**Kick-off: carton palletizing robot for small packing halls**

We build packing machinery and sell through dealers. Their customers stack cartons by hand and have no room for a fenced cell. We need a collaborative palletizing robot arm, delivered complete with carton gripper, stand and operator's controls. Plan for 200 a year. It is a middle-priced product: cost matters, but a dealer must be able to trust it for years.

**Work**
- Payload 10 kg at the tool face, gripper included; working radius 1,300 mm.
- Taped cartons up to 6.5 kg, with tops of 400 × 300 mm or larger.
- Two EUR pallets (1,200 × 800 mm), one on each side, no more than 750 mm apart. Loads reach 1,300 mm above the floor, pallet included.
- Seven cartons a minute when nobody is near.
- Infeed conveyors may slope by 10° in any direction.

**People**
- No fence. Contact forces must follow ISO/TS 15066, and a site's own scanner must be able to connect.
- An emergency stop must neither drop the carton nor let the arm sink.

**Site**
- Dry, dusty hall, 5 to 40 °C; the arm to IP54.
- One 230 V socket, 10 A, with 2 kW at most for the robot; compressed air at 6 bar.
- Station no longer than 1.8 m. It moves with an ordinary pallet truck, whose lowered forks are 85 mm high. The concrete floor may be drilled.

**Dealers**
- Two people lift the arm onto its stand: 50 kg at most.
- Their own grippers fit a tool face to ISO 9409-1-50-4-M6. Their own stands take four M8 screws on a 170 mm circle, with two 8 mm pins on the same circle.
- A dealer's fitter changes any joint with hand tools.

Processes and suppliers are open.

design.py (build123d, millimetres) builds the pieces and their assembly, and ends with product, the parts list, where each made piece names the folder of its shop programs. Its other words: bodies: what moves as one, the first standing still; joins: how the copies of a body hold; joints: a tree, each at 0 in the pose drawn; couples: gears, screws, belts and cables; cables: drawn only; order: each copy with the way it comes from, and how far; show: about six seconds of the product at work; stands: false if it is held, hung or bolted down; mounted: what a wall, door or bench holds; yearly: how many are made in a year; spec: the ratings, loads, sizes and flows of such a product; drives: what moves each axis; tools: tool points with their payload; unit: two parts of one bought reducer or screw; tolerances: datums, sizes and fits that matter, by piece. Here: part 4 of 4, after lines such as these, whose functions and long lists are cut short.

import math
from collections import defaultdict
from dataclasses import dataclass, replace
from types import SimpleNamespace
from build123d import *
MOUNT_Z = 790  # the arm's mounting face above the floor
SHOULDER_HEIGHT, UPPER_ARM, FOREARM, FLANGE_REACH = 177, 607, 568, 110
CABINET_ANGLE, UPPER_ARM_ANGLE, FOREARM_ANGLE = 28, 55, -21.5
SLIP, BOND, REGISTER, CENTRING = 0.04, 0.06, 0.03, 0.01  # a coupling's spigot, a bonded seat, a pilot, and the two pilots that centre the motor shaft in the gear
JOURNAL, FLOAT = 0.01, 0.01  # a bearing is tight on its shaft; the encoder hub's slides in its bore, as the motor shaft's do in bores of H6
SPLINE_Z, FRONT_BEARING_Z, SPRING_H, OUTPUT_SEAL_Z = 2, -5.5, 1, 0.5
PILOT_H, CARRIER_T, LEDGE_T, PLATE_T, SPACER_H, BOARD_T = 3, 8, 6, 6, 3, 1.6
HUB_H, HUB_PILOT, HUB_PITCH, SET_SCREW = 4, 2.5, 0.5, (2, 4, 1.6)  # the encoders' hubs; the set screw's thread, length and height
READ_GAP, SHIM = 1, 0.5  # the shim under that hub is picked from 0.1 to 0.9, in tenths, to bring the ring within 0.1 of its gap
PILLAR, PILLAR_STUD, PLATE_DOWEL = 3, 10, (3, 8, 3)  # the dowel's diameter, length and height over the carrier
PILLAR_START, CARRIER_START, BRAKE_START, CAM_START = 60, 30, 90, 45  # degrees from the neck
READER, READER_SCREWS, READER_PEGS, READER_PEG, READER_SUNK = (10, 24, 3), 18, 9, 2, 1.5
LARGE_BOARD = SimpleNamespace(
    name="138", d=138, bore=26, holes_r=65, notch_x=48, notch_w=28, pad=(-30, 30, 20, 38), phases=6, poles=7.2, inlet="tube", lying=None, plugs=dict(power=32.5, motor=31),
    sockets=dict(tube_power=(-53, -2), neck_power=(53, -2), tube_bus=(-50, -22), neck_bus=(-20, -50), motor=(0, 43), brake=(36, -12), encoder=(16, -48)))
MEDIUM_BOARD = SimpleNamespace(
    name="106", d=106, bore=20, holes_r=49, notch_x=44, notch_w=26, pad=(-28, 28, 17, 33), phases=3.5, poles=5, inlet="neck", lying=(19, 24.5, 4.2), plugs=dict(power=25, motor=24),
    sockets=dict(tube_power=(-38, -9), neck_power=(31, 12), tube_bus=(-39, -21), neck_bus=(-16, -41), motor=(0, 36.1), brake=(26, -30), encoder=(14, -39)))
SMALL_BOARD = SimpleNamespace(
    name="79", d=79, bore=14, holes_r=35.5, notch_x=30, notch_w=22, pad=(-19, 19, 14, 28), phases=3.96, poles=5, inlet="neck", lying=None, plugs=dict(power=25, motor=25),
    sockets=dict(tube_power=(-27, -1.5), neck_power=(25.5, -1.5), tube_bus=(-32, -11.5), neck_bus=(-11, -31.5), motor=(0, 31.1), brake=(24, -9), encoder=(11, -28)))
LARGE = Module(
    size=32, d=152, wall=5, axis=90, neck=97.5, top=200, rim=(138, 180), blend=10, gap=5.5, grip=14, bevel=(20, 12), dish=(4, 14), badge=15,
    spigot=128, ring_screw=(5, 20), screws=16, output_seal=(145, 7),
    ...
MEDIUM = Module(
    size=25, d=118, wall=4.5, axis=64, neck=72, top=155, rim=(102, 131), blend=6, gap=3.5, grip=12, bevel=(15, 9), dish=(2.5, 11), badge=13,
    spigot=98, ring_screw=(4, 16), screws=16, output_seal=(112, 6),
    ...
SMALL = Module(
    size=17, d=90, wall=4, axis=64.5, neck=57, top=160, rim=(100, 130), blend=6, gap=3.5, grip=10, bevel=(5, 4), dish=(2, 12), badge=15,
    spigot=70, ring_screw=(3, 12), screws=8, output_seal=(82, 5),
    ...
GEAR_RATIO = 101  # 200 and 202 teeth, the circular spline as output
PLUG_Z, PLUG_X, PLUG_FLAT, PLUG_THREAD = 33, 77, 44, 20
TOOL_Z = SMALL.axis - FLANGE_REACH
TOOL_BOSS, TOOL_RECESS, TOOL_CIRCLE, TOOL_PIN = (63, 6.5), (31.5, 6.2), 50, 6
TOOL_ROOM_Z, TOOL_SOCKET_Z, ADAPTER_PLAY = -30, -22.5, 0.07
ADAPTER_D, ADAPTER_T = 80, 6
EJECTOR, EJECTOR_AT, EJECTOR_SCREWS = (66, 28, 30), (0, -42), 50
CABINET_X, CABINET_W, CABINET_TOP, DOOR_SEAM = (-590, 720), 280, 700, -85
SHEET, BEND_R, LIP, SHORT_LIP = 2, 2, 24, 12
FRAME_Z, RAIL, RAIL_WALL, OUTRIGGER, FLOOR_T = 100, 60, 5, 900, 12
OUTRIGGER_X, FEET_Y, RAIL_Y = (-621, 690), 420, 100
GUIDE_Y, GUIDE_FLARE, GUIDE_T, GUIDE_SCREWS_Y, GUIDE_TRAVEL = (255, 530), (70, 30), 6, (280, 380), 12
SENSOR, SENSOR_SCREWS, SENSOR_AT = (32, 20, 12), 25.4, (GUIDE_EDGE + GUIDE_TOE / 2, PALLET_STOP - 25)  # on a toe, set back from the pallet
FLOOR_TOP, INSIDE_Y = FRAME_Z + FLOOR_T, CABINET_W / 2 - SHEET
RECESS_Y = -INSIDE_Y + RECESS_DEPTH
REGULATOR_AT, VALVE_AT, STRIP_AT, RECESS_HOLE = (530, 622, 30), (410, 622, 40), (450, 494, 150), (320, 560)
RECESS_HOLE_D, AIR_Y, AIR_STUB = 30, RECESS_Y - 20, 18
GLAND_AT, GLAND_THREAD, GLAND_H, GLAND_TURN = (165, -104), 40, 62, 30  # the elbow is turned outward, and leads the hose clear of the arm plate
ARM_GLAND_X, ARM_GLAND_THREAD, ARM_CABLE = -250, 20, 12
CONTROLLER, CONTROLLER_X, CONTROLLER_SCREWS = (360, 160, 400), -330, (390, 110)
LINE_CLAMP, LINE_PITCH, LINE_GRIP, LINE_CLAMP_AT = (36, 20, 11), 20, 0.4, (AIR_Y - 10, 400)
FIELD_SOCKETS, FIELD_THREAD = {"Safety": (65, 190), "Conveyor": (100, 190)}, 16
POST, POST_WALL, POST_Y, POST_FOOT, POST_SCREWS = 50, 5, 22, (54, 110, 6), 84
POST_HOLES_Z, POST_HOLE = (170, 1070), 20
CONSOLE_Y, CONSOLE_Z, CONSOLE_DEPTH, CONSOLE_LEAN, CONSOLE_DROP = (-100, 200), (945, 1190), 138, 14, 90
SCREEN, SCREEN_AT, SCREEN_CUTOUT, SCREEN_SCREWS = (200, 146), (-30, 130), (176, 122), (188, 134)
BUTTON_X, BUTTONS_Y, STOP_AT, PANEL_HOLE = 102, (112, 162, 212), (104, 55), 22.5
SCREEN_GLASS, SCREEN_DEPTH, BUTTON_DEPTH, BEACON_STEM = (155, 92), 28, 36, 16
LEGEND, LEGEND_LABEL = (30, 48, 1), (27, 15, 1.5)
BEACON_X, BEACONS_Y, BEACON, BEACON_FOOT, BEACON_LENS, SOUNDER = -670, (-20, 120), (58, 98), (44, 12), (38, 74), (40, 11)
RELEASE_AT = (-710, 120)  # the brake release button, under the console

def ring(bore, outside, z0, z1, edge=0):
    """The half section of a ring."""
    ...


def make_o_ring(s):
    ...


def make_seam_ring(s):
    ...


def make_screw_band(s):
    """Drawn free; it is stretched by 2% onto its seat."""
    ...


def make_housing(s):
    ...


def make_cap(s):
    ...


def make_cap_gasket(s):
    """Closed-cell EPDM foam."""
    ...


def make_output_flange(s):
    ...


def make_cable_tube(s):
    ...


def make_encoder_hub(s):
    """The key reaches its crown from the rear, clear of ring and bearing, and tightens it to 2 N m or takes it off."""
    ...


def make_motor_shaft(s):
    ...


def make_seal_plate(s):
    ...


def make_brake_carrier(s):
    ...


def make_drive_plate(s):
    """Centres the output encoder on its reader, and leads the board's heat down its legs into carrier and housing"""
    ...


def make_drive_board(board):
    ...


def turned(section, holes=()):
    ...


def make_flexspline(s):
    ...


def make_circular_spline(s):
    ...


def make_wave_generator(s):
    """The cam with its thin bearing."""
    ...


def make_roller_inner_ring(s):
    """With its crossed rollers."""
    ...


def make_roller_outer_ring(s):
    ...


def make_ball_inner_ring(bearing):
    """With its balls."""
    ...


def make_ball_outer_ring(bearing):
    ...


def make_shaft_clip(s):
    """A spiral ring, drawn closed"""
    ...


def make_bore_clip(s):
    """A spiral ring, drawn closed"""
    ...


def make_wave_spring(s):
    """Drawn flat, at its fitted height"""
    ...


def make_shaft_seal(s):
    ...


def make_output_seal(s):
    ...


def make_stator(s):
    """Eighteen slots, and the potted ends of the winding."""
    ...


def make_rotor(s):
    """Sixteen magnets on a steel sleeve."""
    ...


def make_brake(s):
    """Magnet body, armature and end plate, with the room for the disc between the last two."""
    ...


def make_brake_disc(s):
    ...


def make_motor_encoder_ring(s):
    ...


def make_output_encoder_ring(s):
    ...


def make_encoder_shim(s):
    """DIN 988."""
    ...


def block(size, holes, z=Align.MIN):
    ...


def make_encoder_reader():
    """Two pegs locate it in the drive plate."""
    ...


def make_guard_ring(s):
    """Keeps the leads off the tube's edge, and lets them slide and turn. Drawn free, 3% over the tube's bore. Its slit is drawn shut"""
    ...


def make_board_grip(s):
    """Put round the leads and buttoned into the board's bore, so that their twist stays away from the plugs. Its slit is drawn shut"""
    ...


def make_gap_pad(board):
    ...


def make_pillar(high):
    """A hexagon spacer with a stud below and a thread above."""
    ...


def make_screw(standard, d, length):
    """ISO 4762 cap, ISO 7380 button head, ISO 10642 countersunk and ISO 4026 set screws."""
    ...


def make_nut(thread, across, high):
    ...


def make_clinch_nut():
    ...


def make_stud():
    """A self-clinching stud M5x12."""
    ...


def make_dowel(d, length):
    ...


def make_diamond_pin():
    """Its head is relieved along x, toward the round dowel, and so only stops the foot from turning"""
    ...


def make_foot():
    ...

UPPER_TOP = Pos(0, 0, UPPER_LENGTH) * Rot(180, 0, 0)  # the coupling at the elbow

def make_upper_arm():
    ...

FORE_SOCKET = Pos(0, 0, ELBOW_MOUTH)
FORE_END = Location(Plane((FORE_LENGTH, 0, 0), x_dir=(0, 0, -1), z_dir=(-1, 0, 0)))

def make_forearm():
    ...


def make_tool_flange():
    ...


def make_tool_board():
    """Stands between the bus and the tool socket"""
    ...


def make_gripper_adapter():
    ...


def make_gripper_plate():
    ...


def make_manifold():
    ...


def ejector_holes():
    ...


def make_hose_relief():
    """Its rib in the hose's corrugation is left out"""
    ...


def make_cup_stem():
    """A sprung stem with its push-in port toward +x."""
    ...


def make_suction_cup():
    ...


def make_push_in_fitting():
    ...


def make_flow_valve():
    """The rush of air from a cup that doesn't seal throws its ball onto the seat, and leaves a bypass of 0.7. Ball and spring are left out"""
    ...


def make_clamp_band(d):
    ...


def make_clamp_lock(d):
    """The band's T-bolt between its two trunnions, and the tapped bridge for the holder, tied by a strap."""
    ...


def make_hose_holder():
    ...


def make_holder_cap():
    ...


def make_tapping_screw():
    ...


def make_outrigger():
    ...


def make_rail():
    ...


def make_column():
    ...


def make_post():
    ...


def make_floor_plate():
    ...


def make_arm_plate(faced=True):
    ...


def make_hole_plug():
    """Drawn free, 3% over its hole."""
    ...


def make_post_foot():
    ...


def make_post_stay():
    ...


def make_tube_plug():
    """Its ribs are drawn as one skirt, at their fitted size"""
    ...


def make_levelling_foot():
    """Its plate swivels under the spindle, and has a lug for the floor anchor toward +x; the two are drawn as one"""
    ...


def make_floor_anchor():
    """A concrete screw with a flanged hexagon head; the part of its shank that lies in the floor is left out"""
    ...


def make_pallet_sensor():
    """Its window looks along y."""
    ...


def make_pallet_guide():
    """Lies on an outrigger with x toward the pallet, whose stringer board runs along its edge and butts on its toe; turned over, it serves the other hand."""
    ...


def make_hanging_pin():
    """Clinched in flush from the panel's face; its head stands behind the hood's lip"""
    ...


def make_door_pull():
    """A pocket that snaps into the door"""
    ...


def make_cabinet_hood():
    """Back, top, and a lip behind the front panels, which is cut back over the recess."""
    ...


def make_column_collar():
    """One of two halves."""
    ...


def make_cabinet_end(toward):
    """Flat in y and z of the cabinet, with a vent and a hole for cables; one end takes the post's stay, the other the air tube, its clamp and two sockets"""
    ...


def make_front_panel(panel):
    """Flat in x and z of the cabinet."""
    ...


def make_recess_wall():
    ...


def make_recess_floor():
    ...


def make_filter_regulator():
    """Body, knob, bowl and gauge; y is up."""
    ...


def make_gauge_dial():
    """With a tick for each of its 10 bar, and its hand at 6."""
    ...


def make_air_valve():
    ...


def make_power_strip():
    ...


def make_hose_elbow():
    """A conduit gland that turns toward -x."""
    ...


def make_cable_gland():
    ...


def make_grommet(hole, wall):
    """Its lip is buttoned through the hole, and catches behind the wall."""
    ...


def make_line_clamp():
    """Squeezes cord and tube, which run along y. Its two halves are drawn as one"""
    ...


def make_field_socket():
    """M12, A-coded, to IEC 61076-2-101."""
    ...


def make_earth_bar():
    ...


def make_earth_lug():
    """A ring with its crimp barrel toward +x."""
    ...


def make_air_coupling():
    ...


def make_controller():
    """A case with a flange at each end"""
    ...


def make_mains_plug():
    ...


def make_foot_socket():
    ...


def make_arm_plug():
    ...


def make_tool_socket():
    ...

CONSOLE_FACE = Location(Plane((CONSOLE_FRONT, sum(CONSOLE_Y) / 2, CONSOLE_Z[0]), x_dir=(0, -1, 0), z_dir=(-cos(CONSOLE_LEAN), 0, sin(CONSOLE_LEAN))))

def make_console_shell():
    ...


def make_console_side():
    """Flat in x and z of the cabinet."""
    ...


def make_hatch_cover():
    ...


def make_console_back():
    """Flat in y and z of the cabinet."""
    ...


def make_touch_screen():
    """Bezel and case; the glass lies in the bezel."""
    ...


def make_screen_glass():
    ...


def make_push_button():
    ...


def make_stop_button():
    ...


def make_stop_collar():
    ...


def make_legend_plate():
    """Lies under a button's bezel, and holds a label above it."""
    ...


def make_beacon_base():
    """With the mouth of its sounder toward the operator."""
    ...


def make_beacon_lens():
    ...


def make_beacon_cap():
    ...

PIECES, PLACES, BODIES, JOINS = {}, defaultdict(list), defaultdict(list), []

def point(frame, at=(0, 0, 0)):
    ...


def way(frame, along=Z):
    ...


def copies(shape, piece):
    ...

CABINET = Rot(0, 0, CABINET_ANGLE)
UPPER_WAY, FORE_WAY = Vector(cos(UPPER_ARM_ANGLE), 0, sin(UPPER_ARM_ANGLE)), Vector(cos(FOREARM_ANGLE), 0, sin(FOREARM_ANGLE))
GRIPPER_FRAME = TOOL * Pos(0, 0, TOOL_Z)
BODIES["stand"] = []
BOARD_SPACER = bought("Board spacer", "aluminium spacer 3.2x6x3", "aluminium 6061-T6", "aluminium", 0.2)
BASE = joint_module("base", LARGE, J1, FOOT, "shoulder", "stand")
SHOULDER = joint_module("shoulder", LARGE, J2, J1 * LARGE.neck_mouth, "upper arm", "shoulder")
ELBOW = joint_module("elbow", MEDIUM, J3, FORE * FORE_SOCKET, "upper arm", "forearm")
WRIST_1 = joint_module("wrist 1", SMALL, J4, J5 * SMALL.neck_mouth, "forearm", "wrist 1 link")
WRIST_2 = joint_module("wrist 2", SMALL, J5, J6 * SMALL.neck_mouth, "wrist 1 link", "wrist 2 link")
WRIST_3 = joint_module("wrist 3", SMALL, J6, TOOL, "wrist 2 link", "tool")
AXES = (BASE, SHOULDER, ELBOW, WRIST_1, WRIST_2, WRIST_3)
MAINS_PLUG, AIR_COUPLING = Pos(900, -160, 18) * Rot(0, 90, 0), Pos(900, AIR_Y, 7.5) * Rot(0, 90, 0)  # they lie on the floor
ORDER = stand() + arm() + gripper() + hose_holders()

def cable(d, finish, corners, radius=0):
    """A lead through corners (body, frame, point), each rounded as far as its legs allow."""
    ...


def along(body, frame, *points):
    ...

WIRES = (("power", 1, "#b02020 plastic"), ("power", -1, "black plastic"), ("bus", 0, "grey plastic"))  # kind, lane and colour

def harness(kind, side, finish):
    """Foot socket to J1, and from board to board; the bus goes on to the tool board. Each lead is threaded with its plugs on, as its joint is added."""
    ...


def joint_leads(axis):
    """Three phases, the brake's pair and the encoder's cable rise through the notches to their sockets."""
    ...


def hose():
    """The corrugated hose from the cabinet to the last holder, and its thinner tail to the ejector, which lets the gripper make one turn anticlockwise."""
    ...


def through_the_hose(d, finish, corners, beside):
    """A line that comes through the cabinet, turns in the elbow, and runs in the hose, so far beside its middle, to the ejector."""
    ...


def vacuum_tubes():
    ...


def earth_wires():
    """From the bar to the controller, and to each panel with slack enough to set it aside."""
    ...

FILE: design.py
def field_cables():
    """From the two sockets and the pallet sensors, behind the column, to the controller. The sensors' leads lie on the outrigger, and come in by the end's grommet."""
    c = lambda *points: along("stand", CABINET, *points)
    end, (sensor_x, sensor_y), low = CABINET_X[1], SENSOR_AT, FRAME_Z + GUIDE_T + SENSOR[2] / 2
    inward = lambda y, z: c((620, y, z), (-95, y, z), (-95, y - 50, z), (CONTROLLER_X + CONTROLLER[0] / 2, y - 50, z))
    cables = [cable(6, finish, c((end - 12, y, z), (670, y, z)) + inward(lane_y, z)) for (y, z), lane_y, finish in zip(FIELD_SOCKETS.values(), (88, 100), ("#e0b020 plastic", "grey plastic"))]
    for side in (-1, 1):
        x, y, z = OUTRIGGER_X[1], POST_Y + 3 * side, POST_HOLES_Z[0]
        outside = c((x - sensor_x, side * (sensor_y - SENSOR[1] / 2), low), (x - sensor_x, side * 265, low), (x - 20, side * 265, low), (x - 20, side * 200, FRAME_Z + 2), (end + 18, side * 150, FRAME_Z + 2), (end + 18, y, z))
        cables.append(cable(4, "black plastic", outside + c((680, y, z)) + inward(94 + 3 * side, z)))
    return cables


def station_cables():
    c = lambda *points: along("stand", CABINET, *points)
    face = lambda *points: along("stand", CABINET * CONSOLE_FACE, *points)
    top, near, far = FLOOR_TOP + CONTROLLER[2], CONTROLLER_X - CONTROLLER[0] / 2, CONTROLLER_X + CONTROLLER[0] / 2
    plug, (low, high), (hx, hz) = MOUNT_Z + PLUG_Z, POST_HOLES_Z, RECESS_HOLE
    post = lambda y: c((OUTRIGGER_X[0], POST_Y + y, high), (OUTRIGGER_X[0], POST_Y + y, low), (near, POST_Y + y, low))
    behind = lambda x, y, depth: (x, y, -depth)
    (screen_x, screen_y), air_z = SCREEN_AT, VALVE_AT[1]
    end, cord_y = CABINET_X[1] + LINE_CLAMP[2] / 2, LINE_CLAMP_AT[0] - LINE_PITCH / 2
    cables = [
        cable(ARM_CABLE, "black rubber", c((-PLUG_X - 92, 0, plug), (ARM_GLAND_X, 0, plug), (ARM_GLAND_X, 0, top)), 65),
        cable(5, "grey plastic", face(behind(screen_x + 60, screen_y - 22, SCREEN_DEPTH)) + c((-690, POST_Y + 4, high)) + post(4)),
        cable(5, "#e0b020 plastic", face(behind(*STOP_AT, BUTTON_DEPTH), behind(*STOP_AT, BUTTON_DEPTH + 25)) + c((-680, POST_Y - 4, high)) + post(-4)),
        cable(2.8, "black plastic", c((*RELEASE_AT, CONSOLE_Z[0] + BUTTON_DEPTH), (*RELEASE_AT, high - 40), (-680, POST_Y, high)) + post(0)),
        cable(8, "black rubber", c((STRIP_AT[0] - 105, RECESS_Y - 30, STRIP_AT[1] + 8), (hx - 45, RECESS_Y - 50, STRIP_AT[1] + 8), (hx, RECESS_Y - 50, hz - 6), (hx, 105, hz - 6), (-100, 105, 400), (-100, 40, 330), (far, 40, 330))),
        cable(8, "black rubber", c((STRIP_AT[0] + 105, RECESS_Y - 30, STRIP_AT[1]), (600, RECESS_Y - 30, STRIP_AT[1]), (600, -156, STRIP_AT[1]), (end + 12, -156, 490), (end, cord_y, 475), (end, cord_y, 18),
                                   (820, MAINS_PLUG.position.Y, 18), tuple(MAINS_PLUG.position))),
        cable(8, "black plastic", c(tuple(AIR_COUPLING.position), (end, AIR_Y, 7.5), (end, AIR_Y, 480), (end + 35, AIR_Y, air_z), (REGULATOR_AT[0] + 25 + AIR_STUB, AIR_Y, air_z))),
        cable(8, "black plastic", c((REGULATOR_AT[0] - 25 - AIR_STUB, AIR_Y, air_z), (VALVE_AT[0] + 30 + AIR_STUB, AIR_Y, air_z))),
        through_the_hose(8, "black plastic", c((VALVE_AT[0] - 30 - AIR_STUB, AIR_Y, air_z), (hx + 3, AIR_Y, air_z + 12), (hx + 3, RECESS_Y - 62, air_z), (hx + 3, RECESS_Y - 62, hz + 6), (hx + 3, 10, hz + 6), (GLAND_AT[0], 10, hz + 6)), 3.5),
        cable(4, "black plastic", c((VALVE_AT[0] - 12, RECESS_Y - 18, VALVE_AT[1] + 32), (hx - 8, RECESS_Y - 25, VALVE_AT[1] + 32), (hx - 8, RECESS_Y - 25, hz + 3), (hx - 8, 95, hz + 3), (-110, 95, 460), (-110, 20, 420), (far, 20, 420))),
        through_the_hose(6, "grey plastic", c((-240, 60, top), (-240, 100, 600), (120, 100, 600), (120, GLAND_AT[1] - 4, 600)), -4)]
    cables += earth_wires() + field_cables()
    for pole, finish in ((-3, "#b02020 plastic"), (3, "#2050b0 plastic")):
        for y in BUTTONS_Y:
            into, deep = screen_y + (y - BUTTONS_Y[1]) * 0.8 + pole, BUTTON_DEPTH + 12
            cables.append(cable(2, finish, face(behind(BUTTON_X, y + pole, BUTTON_DEPTH - LEGEND[2]), behind(BUTTON_X, y + pole, deep), behind(screen_x + 70, into, deep), behind(screen_x + 70, into, SCREEN_DEPTH))))
        for y in BEACONS_Y:
            across = sum(CONSOLE_Y) / 2 - y - pole - 20 * (y < 0)
            cables.append(cable(2, finish, c((BEACON_X, y + pole, CONSOLE_Z[1] - BEACON_STEM), (BEACON_X, y + pole, CONSOLE_Z[1] - 80)) + face(behind(across, screen_y + 20, SCREEN_DEPTH))))
    return cables


if __name__ == "__main__":
    assembly = Compound(children=[
        *copies(make_housing(LARGE), "Housing 32"),  # Housing 32
        *copies(make_motor_shaft(LARGE), "Motor shaft 32"),  # Motor shaft 32
        *copies(make_seal_plate(LARGE), "Seal plate 32"),  # Seal plate 32
        *copies(make_output_flange(LARGE), "Output flange 32"),  # Output flange 32
        *copies(make_cable_tube(LARGE), "Cable tube 32"),  # Cable tube 32
        *copies(make_encoder_hub(LARGE), "Encoder hub 32"),  # Encoder hub 32
        *copies(make_brake_carrier(LARGE), "Brake carrier 32"),  # Brake carrier 32
        *copies(make_drive_plate(LARGE), "Drive plate 32"),  # Drive plate 32
        *copies(make_drive_board(LARGE_BOARD), "Drive board 138"),  # Drive board 138
        *copies(make_seam_ring(LARGE), "Seam ring 32"),  # Seam ring 32
        *copies(make_cap(LARGE), "Cap 32"),  # Cap 32
        *copies(make_cap_gasket(LARGE), "Cap gasket 32"),  # Cap gasket 32
        *copies(make_housing(MEDIUM), "Housing 25"),  # Housing 25
        *copies(make_motor_shaft(MEDIUM), "Motor shaft 25"),  # Motor shaft 25
        *copies(make_seal_plate(MEDIUM), "Seal plate 25"),  # Seal plate 25
        *copies(make_output_flange(MEDIUM), "Output flange 25"),  # Output flange 25
        *copies(make_cable_tube(MEDIUM), "Cable tube 25"),  # Cable tube 25
        *copies(make_encoder_hub(MEDIUM), "Encoder hub 25"),  # Encoder hub 25
        *copies(make_brake_carrier(MEDIUM), "Brake carrier 25"),  # Brake carrier 25
        *copies(make_drive_plate(MEDIUM), "Drive plate 25"),  # Drive plate 25
        *copies(make_drive_board(MEDIUM_BOARD), "Drive board 106"),  # Drive board 106
        *copies(make_seam_ring(MEDIUM), "Seam ring 25"),  # Seam ring 25
        *copies(make_cap(MEDIUM), "Cap 25"),  # Cap 25
        *copies(make_cap_gasket(MEDIUM), "Cap gasket 25"),  # Cap gasket 25
        *copies(make_housing(SMALL), "Housing 17"),  # Housing 17
        *copies(make_motor_shaft(SMALL), "Motor shaft 17"),  # Motor shaft 17
        *copies(make_seal_plate(SMALL), "Seal plate 17"),  # Seal plate 17
        *copies(make_output_flange(SMALL), "Output flange 17"),  # Output flange 17
        *copies(make_cable_tube(SMALL), "Cable tube 17"),  # Cable tube 17
        *copies(make_encoder_hub(SMALL), "Encoder hub 17"),  # Encoder hub 17
        *copies(make_brake_carrier(SMALL), "Brake carrier 17"),  # Brake carrier 17
        *copies(make_drive_plate(SMALL), "Drive plate 17"),  # Drive plate 17
        *copies(make_drive_board(SMALL_BOARD), "Drive board 79"),  # Drive board 79
        *copies(make_seam_ring(SMALL), "Seam ring 17"),  # Seam ring 17
        *copies(make_cap(SMALL), "Cap 17"),  # Cap 17
        *copies(make_cap_gasket(SMALL), "Cap gasket 17"),  # Cap gasket 17
        *copies(make_outrigger(), "Outrigger"),  # Outrigger
        *copies(make_rail(), "Rail"),  # Rail
        *copies(make_floor_plate(), "Floor plate"),  # Floor plate
        *copies(make_column(), "Column"),  # Column
        *copies(make_arm_plate(), "Arm plate"),  # Arm plate
        *copies(make_pallet_guide(), "Pallet guide"),  # Pallet guide
        *copies(make_cabinet_hood(), "Cabinet hood"),  # Cabinet hood
        *copies(make_cabinet_end("console"), "Cabinet end"),  # Cabinet end
        *copies(make_cabinet_end("conveyor"), "Conveyor end"),  # Conveyor end
        *copies(make_column_collar(), "Column collar"),  # Column collar
        *copies(make_front_panel("front"), "Front panel"),  # Front panel
        *copies(make_recess_wall(), "Recess wall"),  # Recess wall
        *copies(make_recess_floor(), "Recess floor"),  # Recess floor
        *copies(make_post_foot(), "Post foot"),  # Post foot
        *copies(make_post(), "Post"),  # Post
        *copies(make_console_back(), "Console back"),  # Console back
        *copies(make_hatch_cover(), "Hatch cover"),  # Hatch cover
        *copies(make_console_shell(), "Console shell"),  # Console shell
        *copies(make_console_side(), "Console side"),  # Console side
        *copies(make_post_stay(), "Post stay"),  # Post stay
        *copies(make_front_panel("door"), "Door panel"),  # Door panel
        *copies(make_foot(), "Foot"),  # Foot
        *copies(make_upper_arm(), "Upper arm"),  # Upper arm
        *copies(make_forearm(), "Forearm"),  # Forearm
        *copies(make_tool_flange(), "Tool flange"),  # Tool flange
        *copies(make_tool_board(), "Tool board"),  # Tool board
        *copies(make_screw_band(LARGE), "Screw band 32"),  # Screw band 32
        *copies(make_seam_ring(LARGE), "Link ring 32"),  # Link ring 32
        *copies(make_seam_ring(MEDIUM), "Link ring 25"),  # Link ring 25
        *copies(make_screw_band(MEDIUM), "Screw band 25"),  # Screw band 25
        *copies(make_seam_ring(SMALL), "Link ring 17 white"),  # Link ring 17 white
        *copies(make_screw_band(MEDIUM), "Screw band 25 white"),  # Screw band 25 white
        *copies(make_screw_band(SMALL), "Screw band 17"),  # Screw band 17
        *copies(make_gripper_plate(), "Gripper plate"),  # Gripper plate
        *copies(make_gripper_adapter(), "Gripper adapter"),  # Gripper adapter
        *copies(make_manifold(), "Vacuum manifold"),  # Vacuum manifold
        *copies(make_hose_holder(), "Hose holder"),  # Hose holder
        *copies(make_holder_cap(), "Holder cap"),  # Holder cap
        *copies(make_stator(LARGE), "Motor stator 32"),  # Motor stator 32
        *copies(make_rotor(LARGE), "Motor rotor 32"),  # Motor rotor 32
        *copies(make_shaft_seal(LARGE), "Shaft seal 32"),  # Shaft seal 32
        *copies(make_flexspline(LARGE), "Flexspline 32"),  # Flexspline 32
        *copies(make_roller_outer_ring(LARGE), "Crossed roller bearing 32 outer ring"),  # Crossed roller bearing 32 outer ring
        *copies(make_roller_inner_ring(LARGE), "Crossed roller bearing 32 inner ring"),  # Crossed roller bearing 32 inner ring
        *copies(make_circular_spline(LARGE), "Circular spline 32"),  # Circular spline 32
        *copies(make_wave_generator(LARGE), "Wave generator 32"),  # Wave generator 32
        *copies(make_output_seal(LARGE), "Output seal 32"),  # Output seal 32
        *copies(make_ball_inner_ring(LARGE.bearing), "Bearing 6807 inner ring"),  # Bearing 6807 inner ring
        *copies(make_ball_outer_ring(LARGE.bearing), "Bearing 6807 outer ring"),  # Bearing 6807 outer ring
        *copies(make_wave_spring(LARGE), "Wave spring 32"),  # Wave spring 32
        *copies(make_bore_clip(LARGE), "Bore retaining ring 47"),  # Bore retaining ring 47
        *copies(make_shaft_clip(LARGE), "Shaft retaining ring 35"),  # Shaft retaining ring 35
        *copies(make_brake(LARGE), "Brake 32"),  # Brake 32
        *copies(make_brake_disc(LARGE), "Brake disc 32"),  # Brake disc 32
        *copies(make_motor_encoder_ring(LARGE), "Motor encoder ring 32"),  # Motor encoder ring 32
        *copies(make_output_encoder_ring(LARGE), "Output encoder ring 32"),  # Output encoder ring 32
        *copies(make_ball_inner_ring(LARGE.tube_bearing), "Bearing 6706 inner ring"),  # Bearing 6706 inner ring
        *copies(make_ball_outer_ring(LARGE.tube_bearing), "Bearing 6706 outer ring"),  # Bearing 6706 outer ring
        *copies(make_encoder_shim(LARGE), "Encoder shim 32"),  # Encoder shim 32
        *copies(make_guard_ring(LARGE), "Guard ring 32"),  # Guard ring 32
        *copies(make_board_grip(LARGE), "Board grip 32"),  # Board grip 32
        *copies(make_gap_pad(LARGE_BOARD), "Thermal pad 138"),  # Thermal pad 138
        *copies(turned(ring(3.2, 6, 0, SPACER_H)), "Board spacer"),  # Board spacer
        *copies(make_encoder_reader(), "Encoder reader"),  # Encoder reader
        *copies(make_pillar(LARGE.post_h), "Pillar M3x25"),  # Pillar M3x25
        *copies(make_pillar(MEDIUM.post_h), "Pillar M3x12"),  # Pillar M3x12
        *copies(make_stator(MEDIUM), "Motor stator 25"),  # Motor stator 25
        *copies(make_rotor(MEDIUM), "Motor rotor 25"),  # Motor rotor 25
        *copies(make_shaft_seal(MEDIUM), "Shaft seal 25"),  # Shaft seal 25
        *copies(make_flexspline(MEDIUM), "Flexspline 25"),  # Flexspline 25
        *copies(make_roller_outer_ring(MEDIUM), "Crossed roller bearing 25 outer ring"),  # Crossed roller bearing 25 outer ring
        *copies(make_roller_inner_ring(MEDIUM), "Crossed roller bearing 25 inner ring"),  # Crossed roller bearing 25 inner ring
        *copies(make_circular_spline(MEDIUM), "Circular spline 25"),  # Circular spline 25
        *copies(make_wave_generator(MEDIUM), "Wave generator 25"),  # Wave generator 25
        *copies(make_output_seal(MEDIUM), "Output seal 25"),  # Output seal 25
        *copies(make_ball_inner_ring(MEDIUM.bearing), "Bearing 6806 inner ring"),  # Bearing 6806 inner ring
        *copies(make_ball_outer_ring(MEDIUM.bearing), "Bearing 6806 outer ring"),  # Bearing 6806 outer ring
        *copies(make_wave_spring(MEDIUM), "Wave spring 25"),  # Wave spring 25
        *copies(make_bore_clip(MEDIUM), "Bore retaining ring 42"),  # Bore retaining ring 42
        *copies(make_shaft_clip(MEDIUM), "Shaft retaining ring 30"),  # Shaft retaining ring 30
        *copies(make_brake(MEDIUM), "Brake 25"),  # Brake 25
        *copies(make_brake_disc(MEDIUM), "Brake disc 25"),  # Brake disc 25
        *copies(make_motor_encoder_ring(MEDIUM), "Motor encoder ring 25"),  # Motor encoder ring 25
        *copies(make_output_encoder_ring(MEDIUM), "Output encoder ring 25"),  # Output encoder ring 25
        *copies(make_ball_inner_ring(MEDIUM.tube_bearing), "Bearing 6705 inner ring"),  # Bearing 6705 inner ring
        *copies(make_ball_outer_ring(MEDIUM.tube_bearing), "Bearing 6705 outer ring"),  # Bearing 6705 outer ring
        *copies(make_encoder_shim(MEDIUM), "Encoder shim 25"),  # Encoder shim 25
        *copies(make_guard_ring(MEDIUM), "Guard ring 25"),  # Guard ring 25
        *copies(make_board_grip(MEDIUM), "Board grip 25"),  # Board grip 25
        *copies(make_gap_pad(MEDIUM_BOARD), "Thermal pad 106"),  # Thermal pad 106
        *copies(make_stator(SMALL), "Motor stator 17"),  # Motor stator 17
        *copies(make_rotor(SMALL), "Motor rotor 17"),  # Motor rotor 17
        *copies(make_shaft_seal(SMALL), "Shaft seal 17"),  # Shaft seal 17
        *copies(make_flexspline(SMALL), "Flexspline 17"),  # Flexspline 17
        *copies(make_roller_outer_ring(SMALL), "Crossed roller bearing 17 outer ring"),  # Crossed roller bearing 17 outer ring
        *copies(make_roller_inner_ring(SMALL), "Crossed roller bearing 17 inner ring"),  # Crossed roller bearing 17 inner ring
        *copies(make_circular_spline(SMALL), "Circular spline 17"),  # Circular spline 17
        *copies(make_wave_generator(SMALL), "Wave generator 17"),  # Wave generator 17
        *copies(make_output_seal(SMALL), "Output seal 17"),  # Output seal 17
        *copies(make_ball_inner_ring(SMALL.bearing), "Bearing 6804 inner ring"),  # Bearing 6804 inner ring
        *copies(make_ball_outer_ring(SMALL.bearing), "Bearing 6804 outer ring"),  # Bearing 6804 outer ring
        *copies(make_wave_spring(SMALL), "Wave spring 17"),  # Wave spring 17
        *copies(make_bore_clip(SMALL), "Bore retaining ring 32"),  # Bore retaining ring 32
        *copies(make_shaft_clip(SMALL), "Shaft retaining ring 20"),  # Shaft retaining ring 20
        *copies(make_brake(SMALL), "Brake 17"),  # Brake 17
        *copies(make_brake_disc(SMALL), "Brake disc 17"),  # Brake disc 17
        *copies(make_motor_encoder_ring(SMALL), "Motor encoder ring 17"),  # Motor encoder ring 17
        *copies(make_output_encoder_ring(SMALL), "Output encoder ring 17"),  # Output encoder ring 17
        *copies(make_ball_inner_ring(SMALL.tube_bearing), "Bearing 6703 inner ring"),  # Bearing 6703 inner ring
        *copies(make_ball_outer_ring(SMALL.tube_bearing), "Bearing 6703 outer ring"),  # Bearing 6703 outer ring
        *copies(make_encoder_shim(SMALL), "Encoder shim 17"),  # Encoder shim 17
        *copies(make_guard_ring(SMALL), "Guard ring 17"),  # Guard ring 17
        *copies(make_board_grip(SMALL), "Board grip 17"),  # Board grip 17
        *copies(make_gap_pad(SMALL_BOARD), "Thermal pad 79"),  # Thermal pad 79
        *copies(make_levelling_foot(), "Levelling foot"),  # Levelling foot
        *copies(make_floor_anchor(), "Floor anchor"),  # Floor anchor
        *copies(make_hanging_pin(), "Hanging pin"),  # Hanging pin
        *copies(make_door_pull(), "Door pull"),  # Door pull
        *copies(make_tube_plug(), "Tube plug"),  # Tube plug
        *copies(make_hole_plug(), "Hole plug"),  # Hole plug
        *copies(make_controller(), "Controller"),  # Controller
        *copies(make_pallet_sensor(), "Pallet sensor"),  # Pallet sensor
        *copies(make_field_socket(), "Safety socket"),  # Safety socket
        *copies(make_field_socket(), "Conveyor socket"),  # Conveyor socket
        *copies(make_nut(FIELD_THREAD, 19, 4), "Gland nut M16"),  # Gland nut M16
        *copies(make_line_clamp(), "Line clamp"),  # Line clamp
        *copies(make_earth_bar(), "Earth bar"),  # Earth bar
        *copies(make_hose_elbow(), "Hose elbow"),  # Hose elbow
        *copies(make_nut(GLAND_THREAD, 50, 7), "Gland nut M40"),  # Gland nut M40
        *copies(make_cable_gland(), "Cable gland"),  # Cable gland
        *copies(make_nut(ARM_GLAND_THREAD, 26, 6), "Gland nut M20"),  # Gland nut M20
        *copies(make_earth_lug(), "Earth lug"),  # Earth lug
        *copies(make_grommet(POST_HOLE, SHEET), "Grommet 20x2"),  # Grommet 20x2
        *copies(make_grommet(RECESS_HOLE_D, SHEET), "Grommet 30x2"),  # Grommet 30x2
        *copies(make_filter_regulator(), "Filter regulator"),  # Filter regulator
        *copies(make_gauge_dial(), "Gauge dial"),  # Gauge dial
        *copies(make_air_valve(), "Air valve"),  # Air valve
        *copies(make_power_strip(), "Power strip"),  # Power strip
        *copies(make_touch_screen(), "Touch screen"),  # Touch screen
        *copies(make_screen_glass(), "Screen glass"),  # Screen glass
        *copies(make_push_button(), "Reset button"),  # Reset button
        *copies(make_push_button(), "Halt button"),  # Halt button
        *copies(make_push_button(), "Start button"),  # Start button
        *copies(make_push_button(), "Brake release button"),  # Brake release button
        *copies(make_legend_plate(), "Legend plate"),  # Legend plate
        *copies(make_stop_button(), "Emergency stop button"),  # Emergency stop button
        *copies(make_stop_collar(), "Emergency stop collar"),  # Emergency stop collar
        *copies(make_beacon_base(), "Beacon base"),  # Beacon base
        *copies(make_beacon_lens(), "Beacon lens"),  # Beacon lens
        *copies(make_beacon_cap(), "Beacon cap"),  # Beacon cap
        *copies(make_nut(22, 27, 6), "Panel nut"),  # Panel nut
        *copies(make_grommet(POST_HOLE, POST_WALL), "Grommet 20x5"),  # Grommet 20x5
        *copies(make_grommet(POST_HOLE, POST_WALL + SHEET), "Grommet 20x7"),  # Grommet 20x7
        *copies(make_mains_plug(), "Mains plug"),  # Mains plug
        *copies(make_air_coupling(), "Air coupling"),  # Air coupling
        *copies(make_foot_socket(), "Foot socket"),  # Foot socket
        *copies(make_arm_plug(), "Arm plug"),  # Arm plug
        *copies(make_tool_socket(), "Tool socket"),  # Tool socket
        *copies(block(EJECTOR, ejector_holes(), Align.MAX), "Vacuum ejector"),  # Vacuum ejector
        *copies(make_hose_relief(), "Hose relief"),  # Hose relief
        *copies(make_push_in_fitting(), "Push-in fitting"),  # Push-in fitting
        *copies(make_flow_valve(), "Flow valve"),  # Flow valve
        *copies(make_cup_stem(), "Cup stem"),  # Cup stem
        *copies(make_suction_cup(), "Suction cup"),  # Suction cup
        *copies(make_clamp_band(110), "Clamp band 110"),  # Clamp band 110
        *copies(make_clamp_lock(110), "Clamp lock 110"),  # Clamp lock 110
        *copies(make_clamp_band(82), "Clamp band 82"),  # Clamp band 82
        *copies(make_clamp_lock(82), "Clamp lock 82"),  # Clamp lock 82
        *copies(make_clamp_band(88), "Clamp band 88"),  # Clamp band 88
        *copies(make_clamp_lock(88), "Clamp lock 88"),  # Clamp lock 88
        *copies(make_screw("ISO4762", 5, 35), "Cap screw M5x35 thread lock"),  # Cap screw M5x35 thread lock
        *copies(make_screw("ISO4762", 4, 20), "Cap screw M4x20 thread lock"),  # Cap screw M4x20 thread lock
        *copies(make_screw("ISO4762", 5, 45), "Cap screw M5x45 thread lock"),  # Cap screw M5x45 thread lock
        *copies(make_screw("ISO4762", 4, 25), "Cap screw M4x25 thread lock"),  # Cap screw M4x25 thread lock
        *copies(make_screw("ISO4762", 4, 30), "Cap screw M4x30 thread lock"),  # Cap screw M4x30 thread lock
        *copies(make_screw("ISO4762", 3, 16), "Cap screw M3x16 thread lock"),  # Cap screw M3x16 thread lock
        *copies(make_screw("ISO4762", 4, 35), "Cap screw M4x35 thread lock"),  # Cap screw M4x35 thread lock
        *copies(make_screw("ISO4762", 3, 20), "Cap screw M3x20 thread lock"),  # Cap screw M3x20 thread lock
        *copies(make_screw("ISO4762", 3, 10), "Cap screw M3x10 sealing head, nylon patch"),  # Cap screw M3x10 sealing head, nylon patch
        *copies(make_screw("ISO4762", 3, 25), "Cap screw M3x25 thread lock"),  # Cap screw M3x25 thread lock
        *copies(make_screw("ISO4762", 2.5, 12), "Cap screw M2.5x12 thread lock"),  # Cap screw M2.5x12 thread lock
        *copies(make_screw("ISO4762", 3, 30), "Cap screw M3x30 thread lock"),  # Cap screw M3x30 thread lock
        *copies(make_screw("ISO4762", 2.5, 20), "Cap screw M2.5x20 thread lock"),  # Cap screw M2.5x20 thread lock
        *copies(make_screw("ISO4762", 2, 4), "Cap screw M2x4 thread lock"),  # Cap screw M2x4 thread lock
        *copies(make_screw("ISO4762", 3, 10), "Cap screw M3x10 thread lock"),  # Cap screw M3x10 thread lock
        *copies(make_screw("ISO4762", 3, 35), "Cap screw M3x35 thread lock"),  # Cap screw M3x35 thread lock
        *copies(make_screw("ISO4762", 3, 40), "Cap screw M3x40 thread lock"),  # Cap screw M3x40 thread lock
        *copies(make_screw("ISO4762", 4, 40), "Cap screw M4x40 thread lock"),  # Cap screw M4x40 thread lock
        *copies(make_screw("ISO4026", *SET_SCREW[:2]), "Set screw M2x4 thread lock"),  # Set screw M2x4 thread lock
        *copies(make_nut(16, 24, 14.8), "Weld nut M16"),  # Weld nut M16
        *copies(make_nut(16, 24, 8), "Lock nut M16"),  # Lock nut M16
        *copies(make_screw("ISO4762", 6, 14), "Cap screw M6x14 thread lock"),  # Cap screw M6x14 thread lock
        *copies(make_screw("ISO4762", 5, 16), "Cap screw M5x16 thread lock"),  # Cap screw M5x16 thread lock
        *copies(make_clinch_nut(), "Clinch nut M5"),  # Clinch nut M5
        *copies(make_stud(), "Earth stud"),  # Earth stud
        *copies(make_nut(5, 8, 6.2), "Earth nut"),  # Earth nut
        *copies(make_screw("ISO7380", 5, 10), "Button screw M5x10 nylon patch"),  # Button screw M5x10 nylon patch
        *copies(make_screw("ISO7380", 4, 8), "Button screw M4x8 nylon patch"),  # Button screw M4x8 nylon patch
        *copies(make_screw("ISO4762", 5, 12), "Cap screw M5x12 thread lock"),  # Cap screw M5x12 thread lock
        *copies(make_screw("ISO7380", 5, 16), "Button screw M5x16 nylon patch"),  # Button screw M5x16 nylon patch
        *copies(make_dowel(8, 20), "Dowel 8x20"),  # Dowel 8x20
        *copies(make_diamond_pin(), "Diamond pin"),  # Diamond pin
        *copies(make_dowel(*PLATE_DOWEL[:2]), "Dowel 3x8"),  # Dowel 3x8
        *copies(make_o_ring(LARGE), "O-ring 125x1.5"),  # O-ring 125x1.5
        *copies(make_screw("ISO4762", 8, 30), "Cap screw M8x30 thread lock"),  # Cap screw M8x30 thread lock
        *copies(make_screw("ISO10642", 5, 20), "Countersunk screw M5x20 thread lock"),  # Countersunk screw M5x20 thread lock
        *copies(make_o_ring(MEDIUM), "O-ring 95x1.5"),  # O-ring 95x1.5
        *copies(make_screw("ISO10642", 4, 16), "Countersunk screw M4x16 thread lock"),  # Countersunk screw M4x16 thread lock
        *copies(make_o_ring(SMALL), "O-ring 67x1.5"),  # O-ring 67x1.5
        *copies(make_screw("ISO10642", 3, 12), "Countersunk screw M3x12 thread lock"),  # Countersunk screw M3x12 thread lock
        *copies(make_dowel(6, 16), "Dowel 6x16"),  # Dowel 6x16
        *copies(make_screw("ISO4026", 8, 8), "Plug screw M8x8 thread lock"),  # Plug screw M8x8 thread lock
        *copies(make_nut(10, 16, 5), "Thin nut M10x1"),  # Thin nut M10x1
        *copies(make_screw("ISO4762", 6, 20), "Cap screw M6x20 thread lock"),  # Cap screw M6x20 thread lock
        *copies(make_tapping_screw(), "Tapping screw"),  # Tapping screw
    ])


def joint_of(axis, limits):
    """The housing carries the output, except at base and shoulder, where it rides on it."""
    on, moves = (axis.output, axis.on) if axis in (BASE, SHOULDER) else (axis.on, axis.output)
    at, about = point(axis.frame), way(axis.frame)
    return [{"name": axis.name, "type": "hinge", "on": on, "moves": moves, "at": at, "axis": about, "range": limits},
            {"name": axis.name + " rotor", "type": "hinge", "on": axis.on, "moves": axis.name + " rotor", "at": at, "axis": about}]


def reaching(turn, out, up):
    """Joint values that put the tool, pointing down, so much further out and up, and turn the base."""
    start = UPPER_WAY * UPPER_ARM + FORE_WAY * FOREARM
    x, z = start.X + out, start.Z + up
    bend = math.acos((x * x + z * z - UPPER_ARM ** 2 - FOREARM ** 2) / (2 * UPPER_ARM * FOREARM))
    upper = math.degrees(math.atan2(z, x) + math.atan2(FOREARM * math.sin(bend), UPPER_ARM + FOREARM * math.cos(bend)))
    shoulder, elbow = upper - UPPER_ARM_ANGLE, -ELBOW_BEND - math.degrees(bend)
    return {"base": turn, "shoulder": round(shoulder, 1), "elbow": round(elbow, 1), "wrist 1": round(shoulder + elbow, 1)}


def true_rounds(face, register, *others, levels=(), angle=90):
    """A turned piece's seating face (radius, z) and its register (radius, z, size), the rounds (radius, z, size, position) that run true with the register,
    and the shoulders (radius, z, plus or minus) that are held from the face."""
    at = lambda r, z, *_: point(Rot(0, 0, angle), (r, 0, z))
    return {"general": "ISO 2768-mK", "datums": [at(*face), at(*register)],
            "features": [{"at": at(*register), "size": register[2]}, *({"at": at(*o), "size": o[2], "position": o[3]} for o in others), *({"at": at(*o), "place": o[2]} for o in levels)]}


def coupling_fit(s, mouth, size):
    """A socket, H7, or its spigot, h7: with the play as drawn they always go together."""
    return {"at": point(mouth, (0, (s.spigot - SLIP * (size == "h7")) / 2, -s.gap - 1.5)), "size": size}


def link_tolerances(*couplings):
    s, mouth, size = couplings[0]
    seating = point(mouth, (0, s.spigot / 2 - 2.6, s.spigot_z))
    return {"general": "ISO 2768-mK", "datums": [seating, coupling_fit(s, mouth, size)["at"]], "features": [coupling_fit(*c) for c in couplings]}

def joint_tolerances(s):
    """The wave generator has no Oldham coupling, so every seat between it and the circular spline is cut in one setting with its register, and the flange is centred as it is screwed on.
    Housing, carrier, flange and tube put the tube's shoulder within 0.16 of its place, and the gear within 0.2 more: the shim takes both up."""
    seat, end, floor, journal, reader_z = s.bearing[1] / 2, s.tube_end / 2, FRONT_BEARING_Z - SPRING_H, (s.bearing[0] + JOURNAL) / 2, s.plate_z + READER[2]
    hub_journal, hub_seat = (s.tube_bearing[0] + JOURNAL) / 2, (s.tube_bearing[1] + FLOAT) / 2
    housing = true_rounds((s.stator / 2 + 2.5, s.brim_z), (s.gear / 2, s.outer_end, "H6"), (s.pilot_r, s.floor_z - 1.5, "H6", 0.025), (s.stator / 2, s.stack_z, "H7", 0.03),
                          (s.stator / 2 + 1, s.seal_plate_z + 2, "H7", 0.05), (s.output_seal[0] / 2, OUTPUT_SEAL_Z + 2, "H8", 0.05),
                          levels=[(s.pilot_r + 1.5, s.floor_z, 0.05), (s.pilot_r + 1, s.stack_end, 0.1), (s.stator / 2 + 0.7, s.seal_plate_end, 0.05)])
    housing["features"].append(coupling_fit(s, s.neck_mouth, "H7"))
    plate = true_rounds((s.leg_r + 1.5, s.ledge_z), (s.leg_r, s.ledge_z + 1, "H7"), (hub_seat, s.plate_z + 2, "H7", 0.02), levels=[(hub_seat - 0.5, s.tube_top + 0.5, 0.05)], angle=PILLAR_START - 6)
    plate["features"].append({"at": [s.tracks[0], 0, reader_z], "place": 0.03})
    return {
        f"Housing {s.size}": housing,
        f"Output flange {s.size}": true_rounds((seat + 2, SPLINE_Z), (s.spline / 2, SPLINE_Z + 3, "H6"), (seat, 0, "H6", 0.01), ((s.spigot - SLIP) / 2, 0, "h7", 0.03), (end, floor - 2, "H7", 0.02),
                                               levels=[(end + 2, floor, 0.03)]),
        f"Brake carrier {s.size}": true_rounds((s.pilot_r + 1, s.floor_z), (s.pilot_r - CENTRING / 2, s.floor_z - 1, "h6"), (seat, s.rear_bearing_z + 3, "H6", 0.015),
                                               (s.leg_r - REGISTER / 2, s.ledge_z + 1, "h7", 0.03), levels=[(s.leg_r + 1, s.ledge_z, 0.03), (seat - 1, s.rear_bearing_end, 0.03)]),
        f"Motor shaft {s.size}": true_rounds((journal + 0.6, s.rear_bearing_z), (journal, s.rear_bearing_z + 3, "h5"), (journal, FRONT_BEARING_Z + 3, "h5", 0.005), (s.cam_seat / 2, s.cam_end - 3, "h5", 0.005),
                                             ((s.rotor_bore - BOND) / 2, s.stack_end, "h7", 0.03), levels=[(s.encoder_seat / 2 + 0.25, s.hub_z, 0.03), (s.cam_seat / 2 + 1, s.cam_end, 0.05)]),
        f"Seal plate {s.size}": true_rounds((s.stator / 2 - 4, s.seal_plate_end), (s.stator / 2 + 1 - BOND / 2, s.seal_plate_z + 2, "h7"), (s.shaft_seal[0] / 2, s.seal_plate_z + 2, "H8", 0.03)),
        f"Cable tube {s.size}": true_rounds((end + 0.25, floor), (end - BOND / 2, floor - 2, "h7"), (end, s.tube_shoulder + 1, "h7", 0.03), levels=[(end + 0.25, s.tube_shoulder, 0.05)]),
        f"Encoder hub {s.size}": true_rounds((end + 1.5, s.tube_shoulder + SHIM), (hub_journal, s.plate_z + 2, "h6"), (s.tracks[0] - READER[0] / 2 - BOND / 2, s.track_z - 1, "h7", 0.02),
                                             (end + REGISTER / 2, s.thread_z - 1, "H7", 0.03), levels=[(s.tracks[0] - READER[0] / 2 + 0.7, s.tube_shoulder + 1, 0.03), (hub_journal + 0.4, s.plate_z, 0.05)]),
        f"Drive plate {s.size}": plate}


ELBOW_BEND = FOREARM_ANGLE - UPPER_ARM_ANGLE
# The ranges are the bare arm's. On the station the controller keeps to less, clear of cabinet and console and within the hose's slack
FULL, ELBOW_RANGE = [-360, 360], [-160 - ELBOW_BEND, 160 - ELBOW_BEND]
ARM_GRAMS, STATION_GRAMS = 40000, 165000

product = {
    "name": "Collaborative palletizing robot arm",
    "yearly": 200,
    "pieces": PIECES,
    "bodies": BODIES,
    "joins": JOINS,
    "joints": [j for axis in AXES for j in joint_of(axis, ELBOW_RANGE if axis is ELBOW else FULL)],
    "couples": [{"follows": axis.name + " rotor", "drive": axis.name, "ratio": -GEAR_RATIO if axis in (BASE, SHOULDER) else GEAR_RATIO, "between": axis.gear, "unit": True} for axis in AXES],
    # Rated lies within the gear's limit for the mean load, and peak is its limit for starts and stops; the motors give both.
    # Stretched out and fully loaded, shoulder and elbow need about 0.8 s to reach their speed; the controller holds them to their peak.
    "drives": [{"joint": axis.name, "by": axis.motor, "rated": axis.s.rated, "peak": axis.s.peak, "speed": 120 if axis.s is LARGE else 180, "brake": True} for axis in AXES],
    "tools": [{"on": "Tool flange-1", "at": point(GRIPPER_FRAME), "payload_kg": 10}],
    # Supply rails
    #   230 V 10 A: mains plug, fused power strip, controller. Its earth goes on to the bar on the frame, and from there to a stud on hood, door and front panel.
    #   48 V, 30 A lasting and capped at 32 A, fused in the controller: arm cable, foot socket, then the red and black wires from board to board,
    #     4 mm2 and XT60 as far as the elbow's inlet, 1.5 mm2 and XT30 behind its 10 A fuse. The controller shares the 32 A among the axes, which keeps the station under 2 kW; its chopper takes the braking energy.
    #   24 V 4 A, which no stop cuts: two cores of the bus lead, to the joints' logic, encoders and brakes, and to the tool board, whose fuse feeds the tool socket.
    #   24 V 3 A: controller to console (screen, buttons, beacons), to the air valve, through the hose to the ejector and its vacuum switch,
    #     to both pallet sensors (black leads), and to the conveyor socket (grey) and the safety socket (yellow).
    #   Air, 6 bar: coupling, filter regulator, shut-off valve, hose, ejector; its vacuum goes through the manifold and a flow valve each to the four cups.
    #   12 V and 3.3 V: made on each drive board, for its gate drivers, and for its controller chip, bus and encoder reader.
    # Each joint
    #   Motor: three half bridges on its own board, three orange leads; at peak 24 A in size 32, 17 A in size 25, 6 A in size 17 (root mean square).
    #     A thermistor at the bridge cuts the current back.
    #   Brake: two blue leads, between a high-side and a low-side switch; held at half its voltage, and read back. It closes without power.
    #   Motor and output encoders: a reader with a channel for each, SPI, white lead. Each channel seals its reading with a count and a checksum, which the board only passes on.
    #   Bus: CAN, 24 V, ground and the enable lines A and B, grey lead from board to board. The tool board gets all but the enable lines.
    # The stop button's two contacts reach the controller's safety relay by the yellow cable. The motors brake the arm along its path, so that the cups keep
    # the carton; after STOP_DELAY the relay cuts the 48 V and both enable lines, and either line by itself takes the torque off and closes the brakes.
    # The safety monitor's two processors compare each joint's two readings, watch speed and range, and drop both lines on a fault, whatever the joint's own chip does.
    # Safety socket: two pairs of inputs for the site's scanner or light curtain, protective stop and reduced speed. While the second pair is open, as with nothing plugged in,
    #   the tool keeps to 250 mm/s, at which 10 kg strike a chest with 125 N of the 280 N that ISO/TS 15066 allows.
    # Conveyor socket, conveyor ready and conveyor run. The arm picks only a carton that is there and at rest, and serves only a bay whose sensor sees a pallet at the stop.
    # While the brake release button is held (black cable), the monitor gives the enable lines without the 48 V, for 0.1 s twice a second. The board chosen on the screen
    #   shorts its motor through the three low-side transistors before its brake opens, so that the stretched and loaded arm sinks by some 20 mm a pulse.
    "cables": [run for wire in WIRES for run in harness(*wire)] + [lead for axis in AXES for lead in joint_leads(axis)] + hose() + vacuum_tubes() + station_cables(),
    "order": ORDER,
    "stands": False,
    "mounted": [f"{piece}-{k + 1}" for piece in ("Levelling foot", "Floor anchor") for k in range(4)],
    # One cycle, eight a minute while the guard's field is clear: lift from the conveyor, swing to the pallet while the carton is turned end for end, set down, and return.
    "show": [{"move": reaching(0, 0, 220), "seconds": 0.7},
             {"move": {**reaching(-60, -120, 220), "wrist 3": 240}, "seconds": 1.7},
             {"move": reaching(-60, -120, -380), "seconds": 1.2},
             {"move": {**reaching(-60, -150, 200), "wrist 2": 25}, "seconds": 1},
             {"move": {**reaching(0, 0, 200), "wrist 2": 0, "wrist 3": 360}, "seconds": 1.7},
             {"move": reaching(0, 0, 0), "seconds": 0.7}],
    # The tool face and its adapter are drilled and reamed to position, so that spigot and dowel go in together.
    "tolerances": {
        **joint_tolerances(LARGE), **joint_tolerances(MEDIUM), **joint_tolerances(SMALL),
        "Foot": link_tolerances((LARGE, Pos(), "H7")),
        "Upper arm": link_tolerances((LARGE, Pos(), "h7"), (MEDIUM, UPPER_TOP, "h7")),
        "Forearm": link_tolerances((MEDIUM, FORE_SOCKET, "H7"), (SMALL, FORE_END, "h7")),
        "Tool flange": {"general": "ISO 2768-mK", "datums": [[0, TOOL_CIRCLE / 2, TOOL_Z], [TOOL_RECESS[0] / 2, 0, TOOL_Z + 3]],
                        "features": [{"at": [TOOL_RECESS[0] / 2, 0, TOOL_Z + 3], "size": "H7"}, {"at": [TOOL_CIRCLE / 2, 0, TOOL_Z + 3], "size": "H7", "position": 0.04}, coupling_fit(SMALL, Pos(), "H7")]},
        "Gripper adapter": {"general": "ISO 2768-mK", "datums": [[0, TOOL_CIRCLE / 2, 0], [(TOOL_RECESS[0] - ADAPTER_PLAY) / 2, 0, 2]],
                            "features": [{"at": [TOOL_CIRCLE / 2, 0, -ADAPTER_T / 2], "size": "H7", "position": 0.04}]}},
    "spec": {"grams": ARM_GRAMS + STATION_GRAMS, "volts": 230, "watts": 2000, "mates": [["Tool flange-1", "PCD 50"], ["Foot-1", "PCD 170"]]},
}
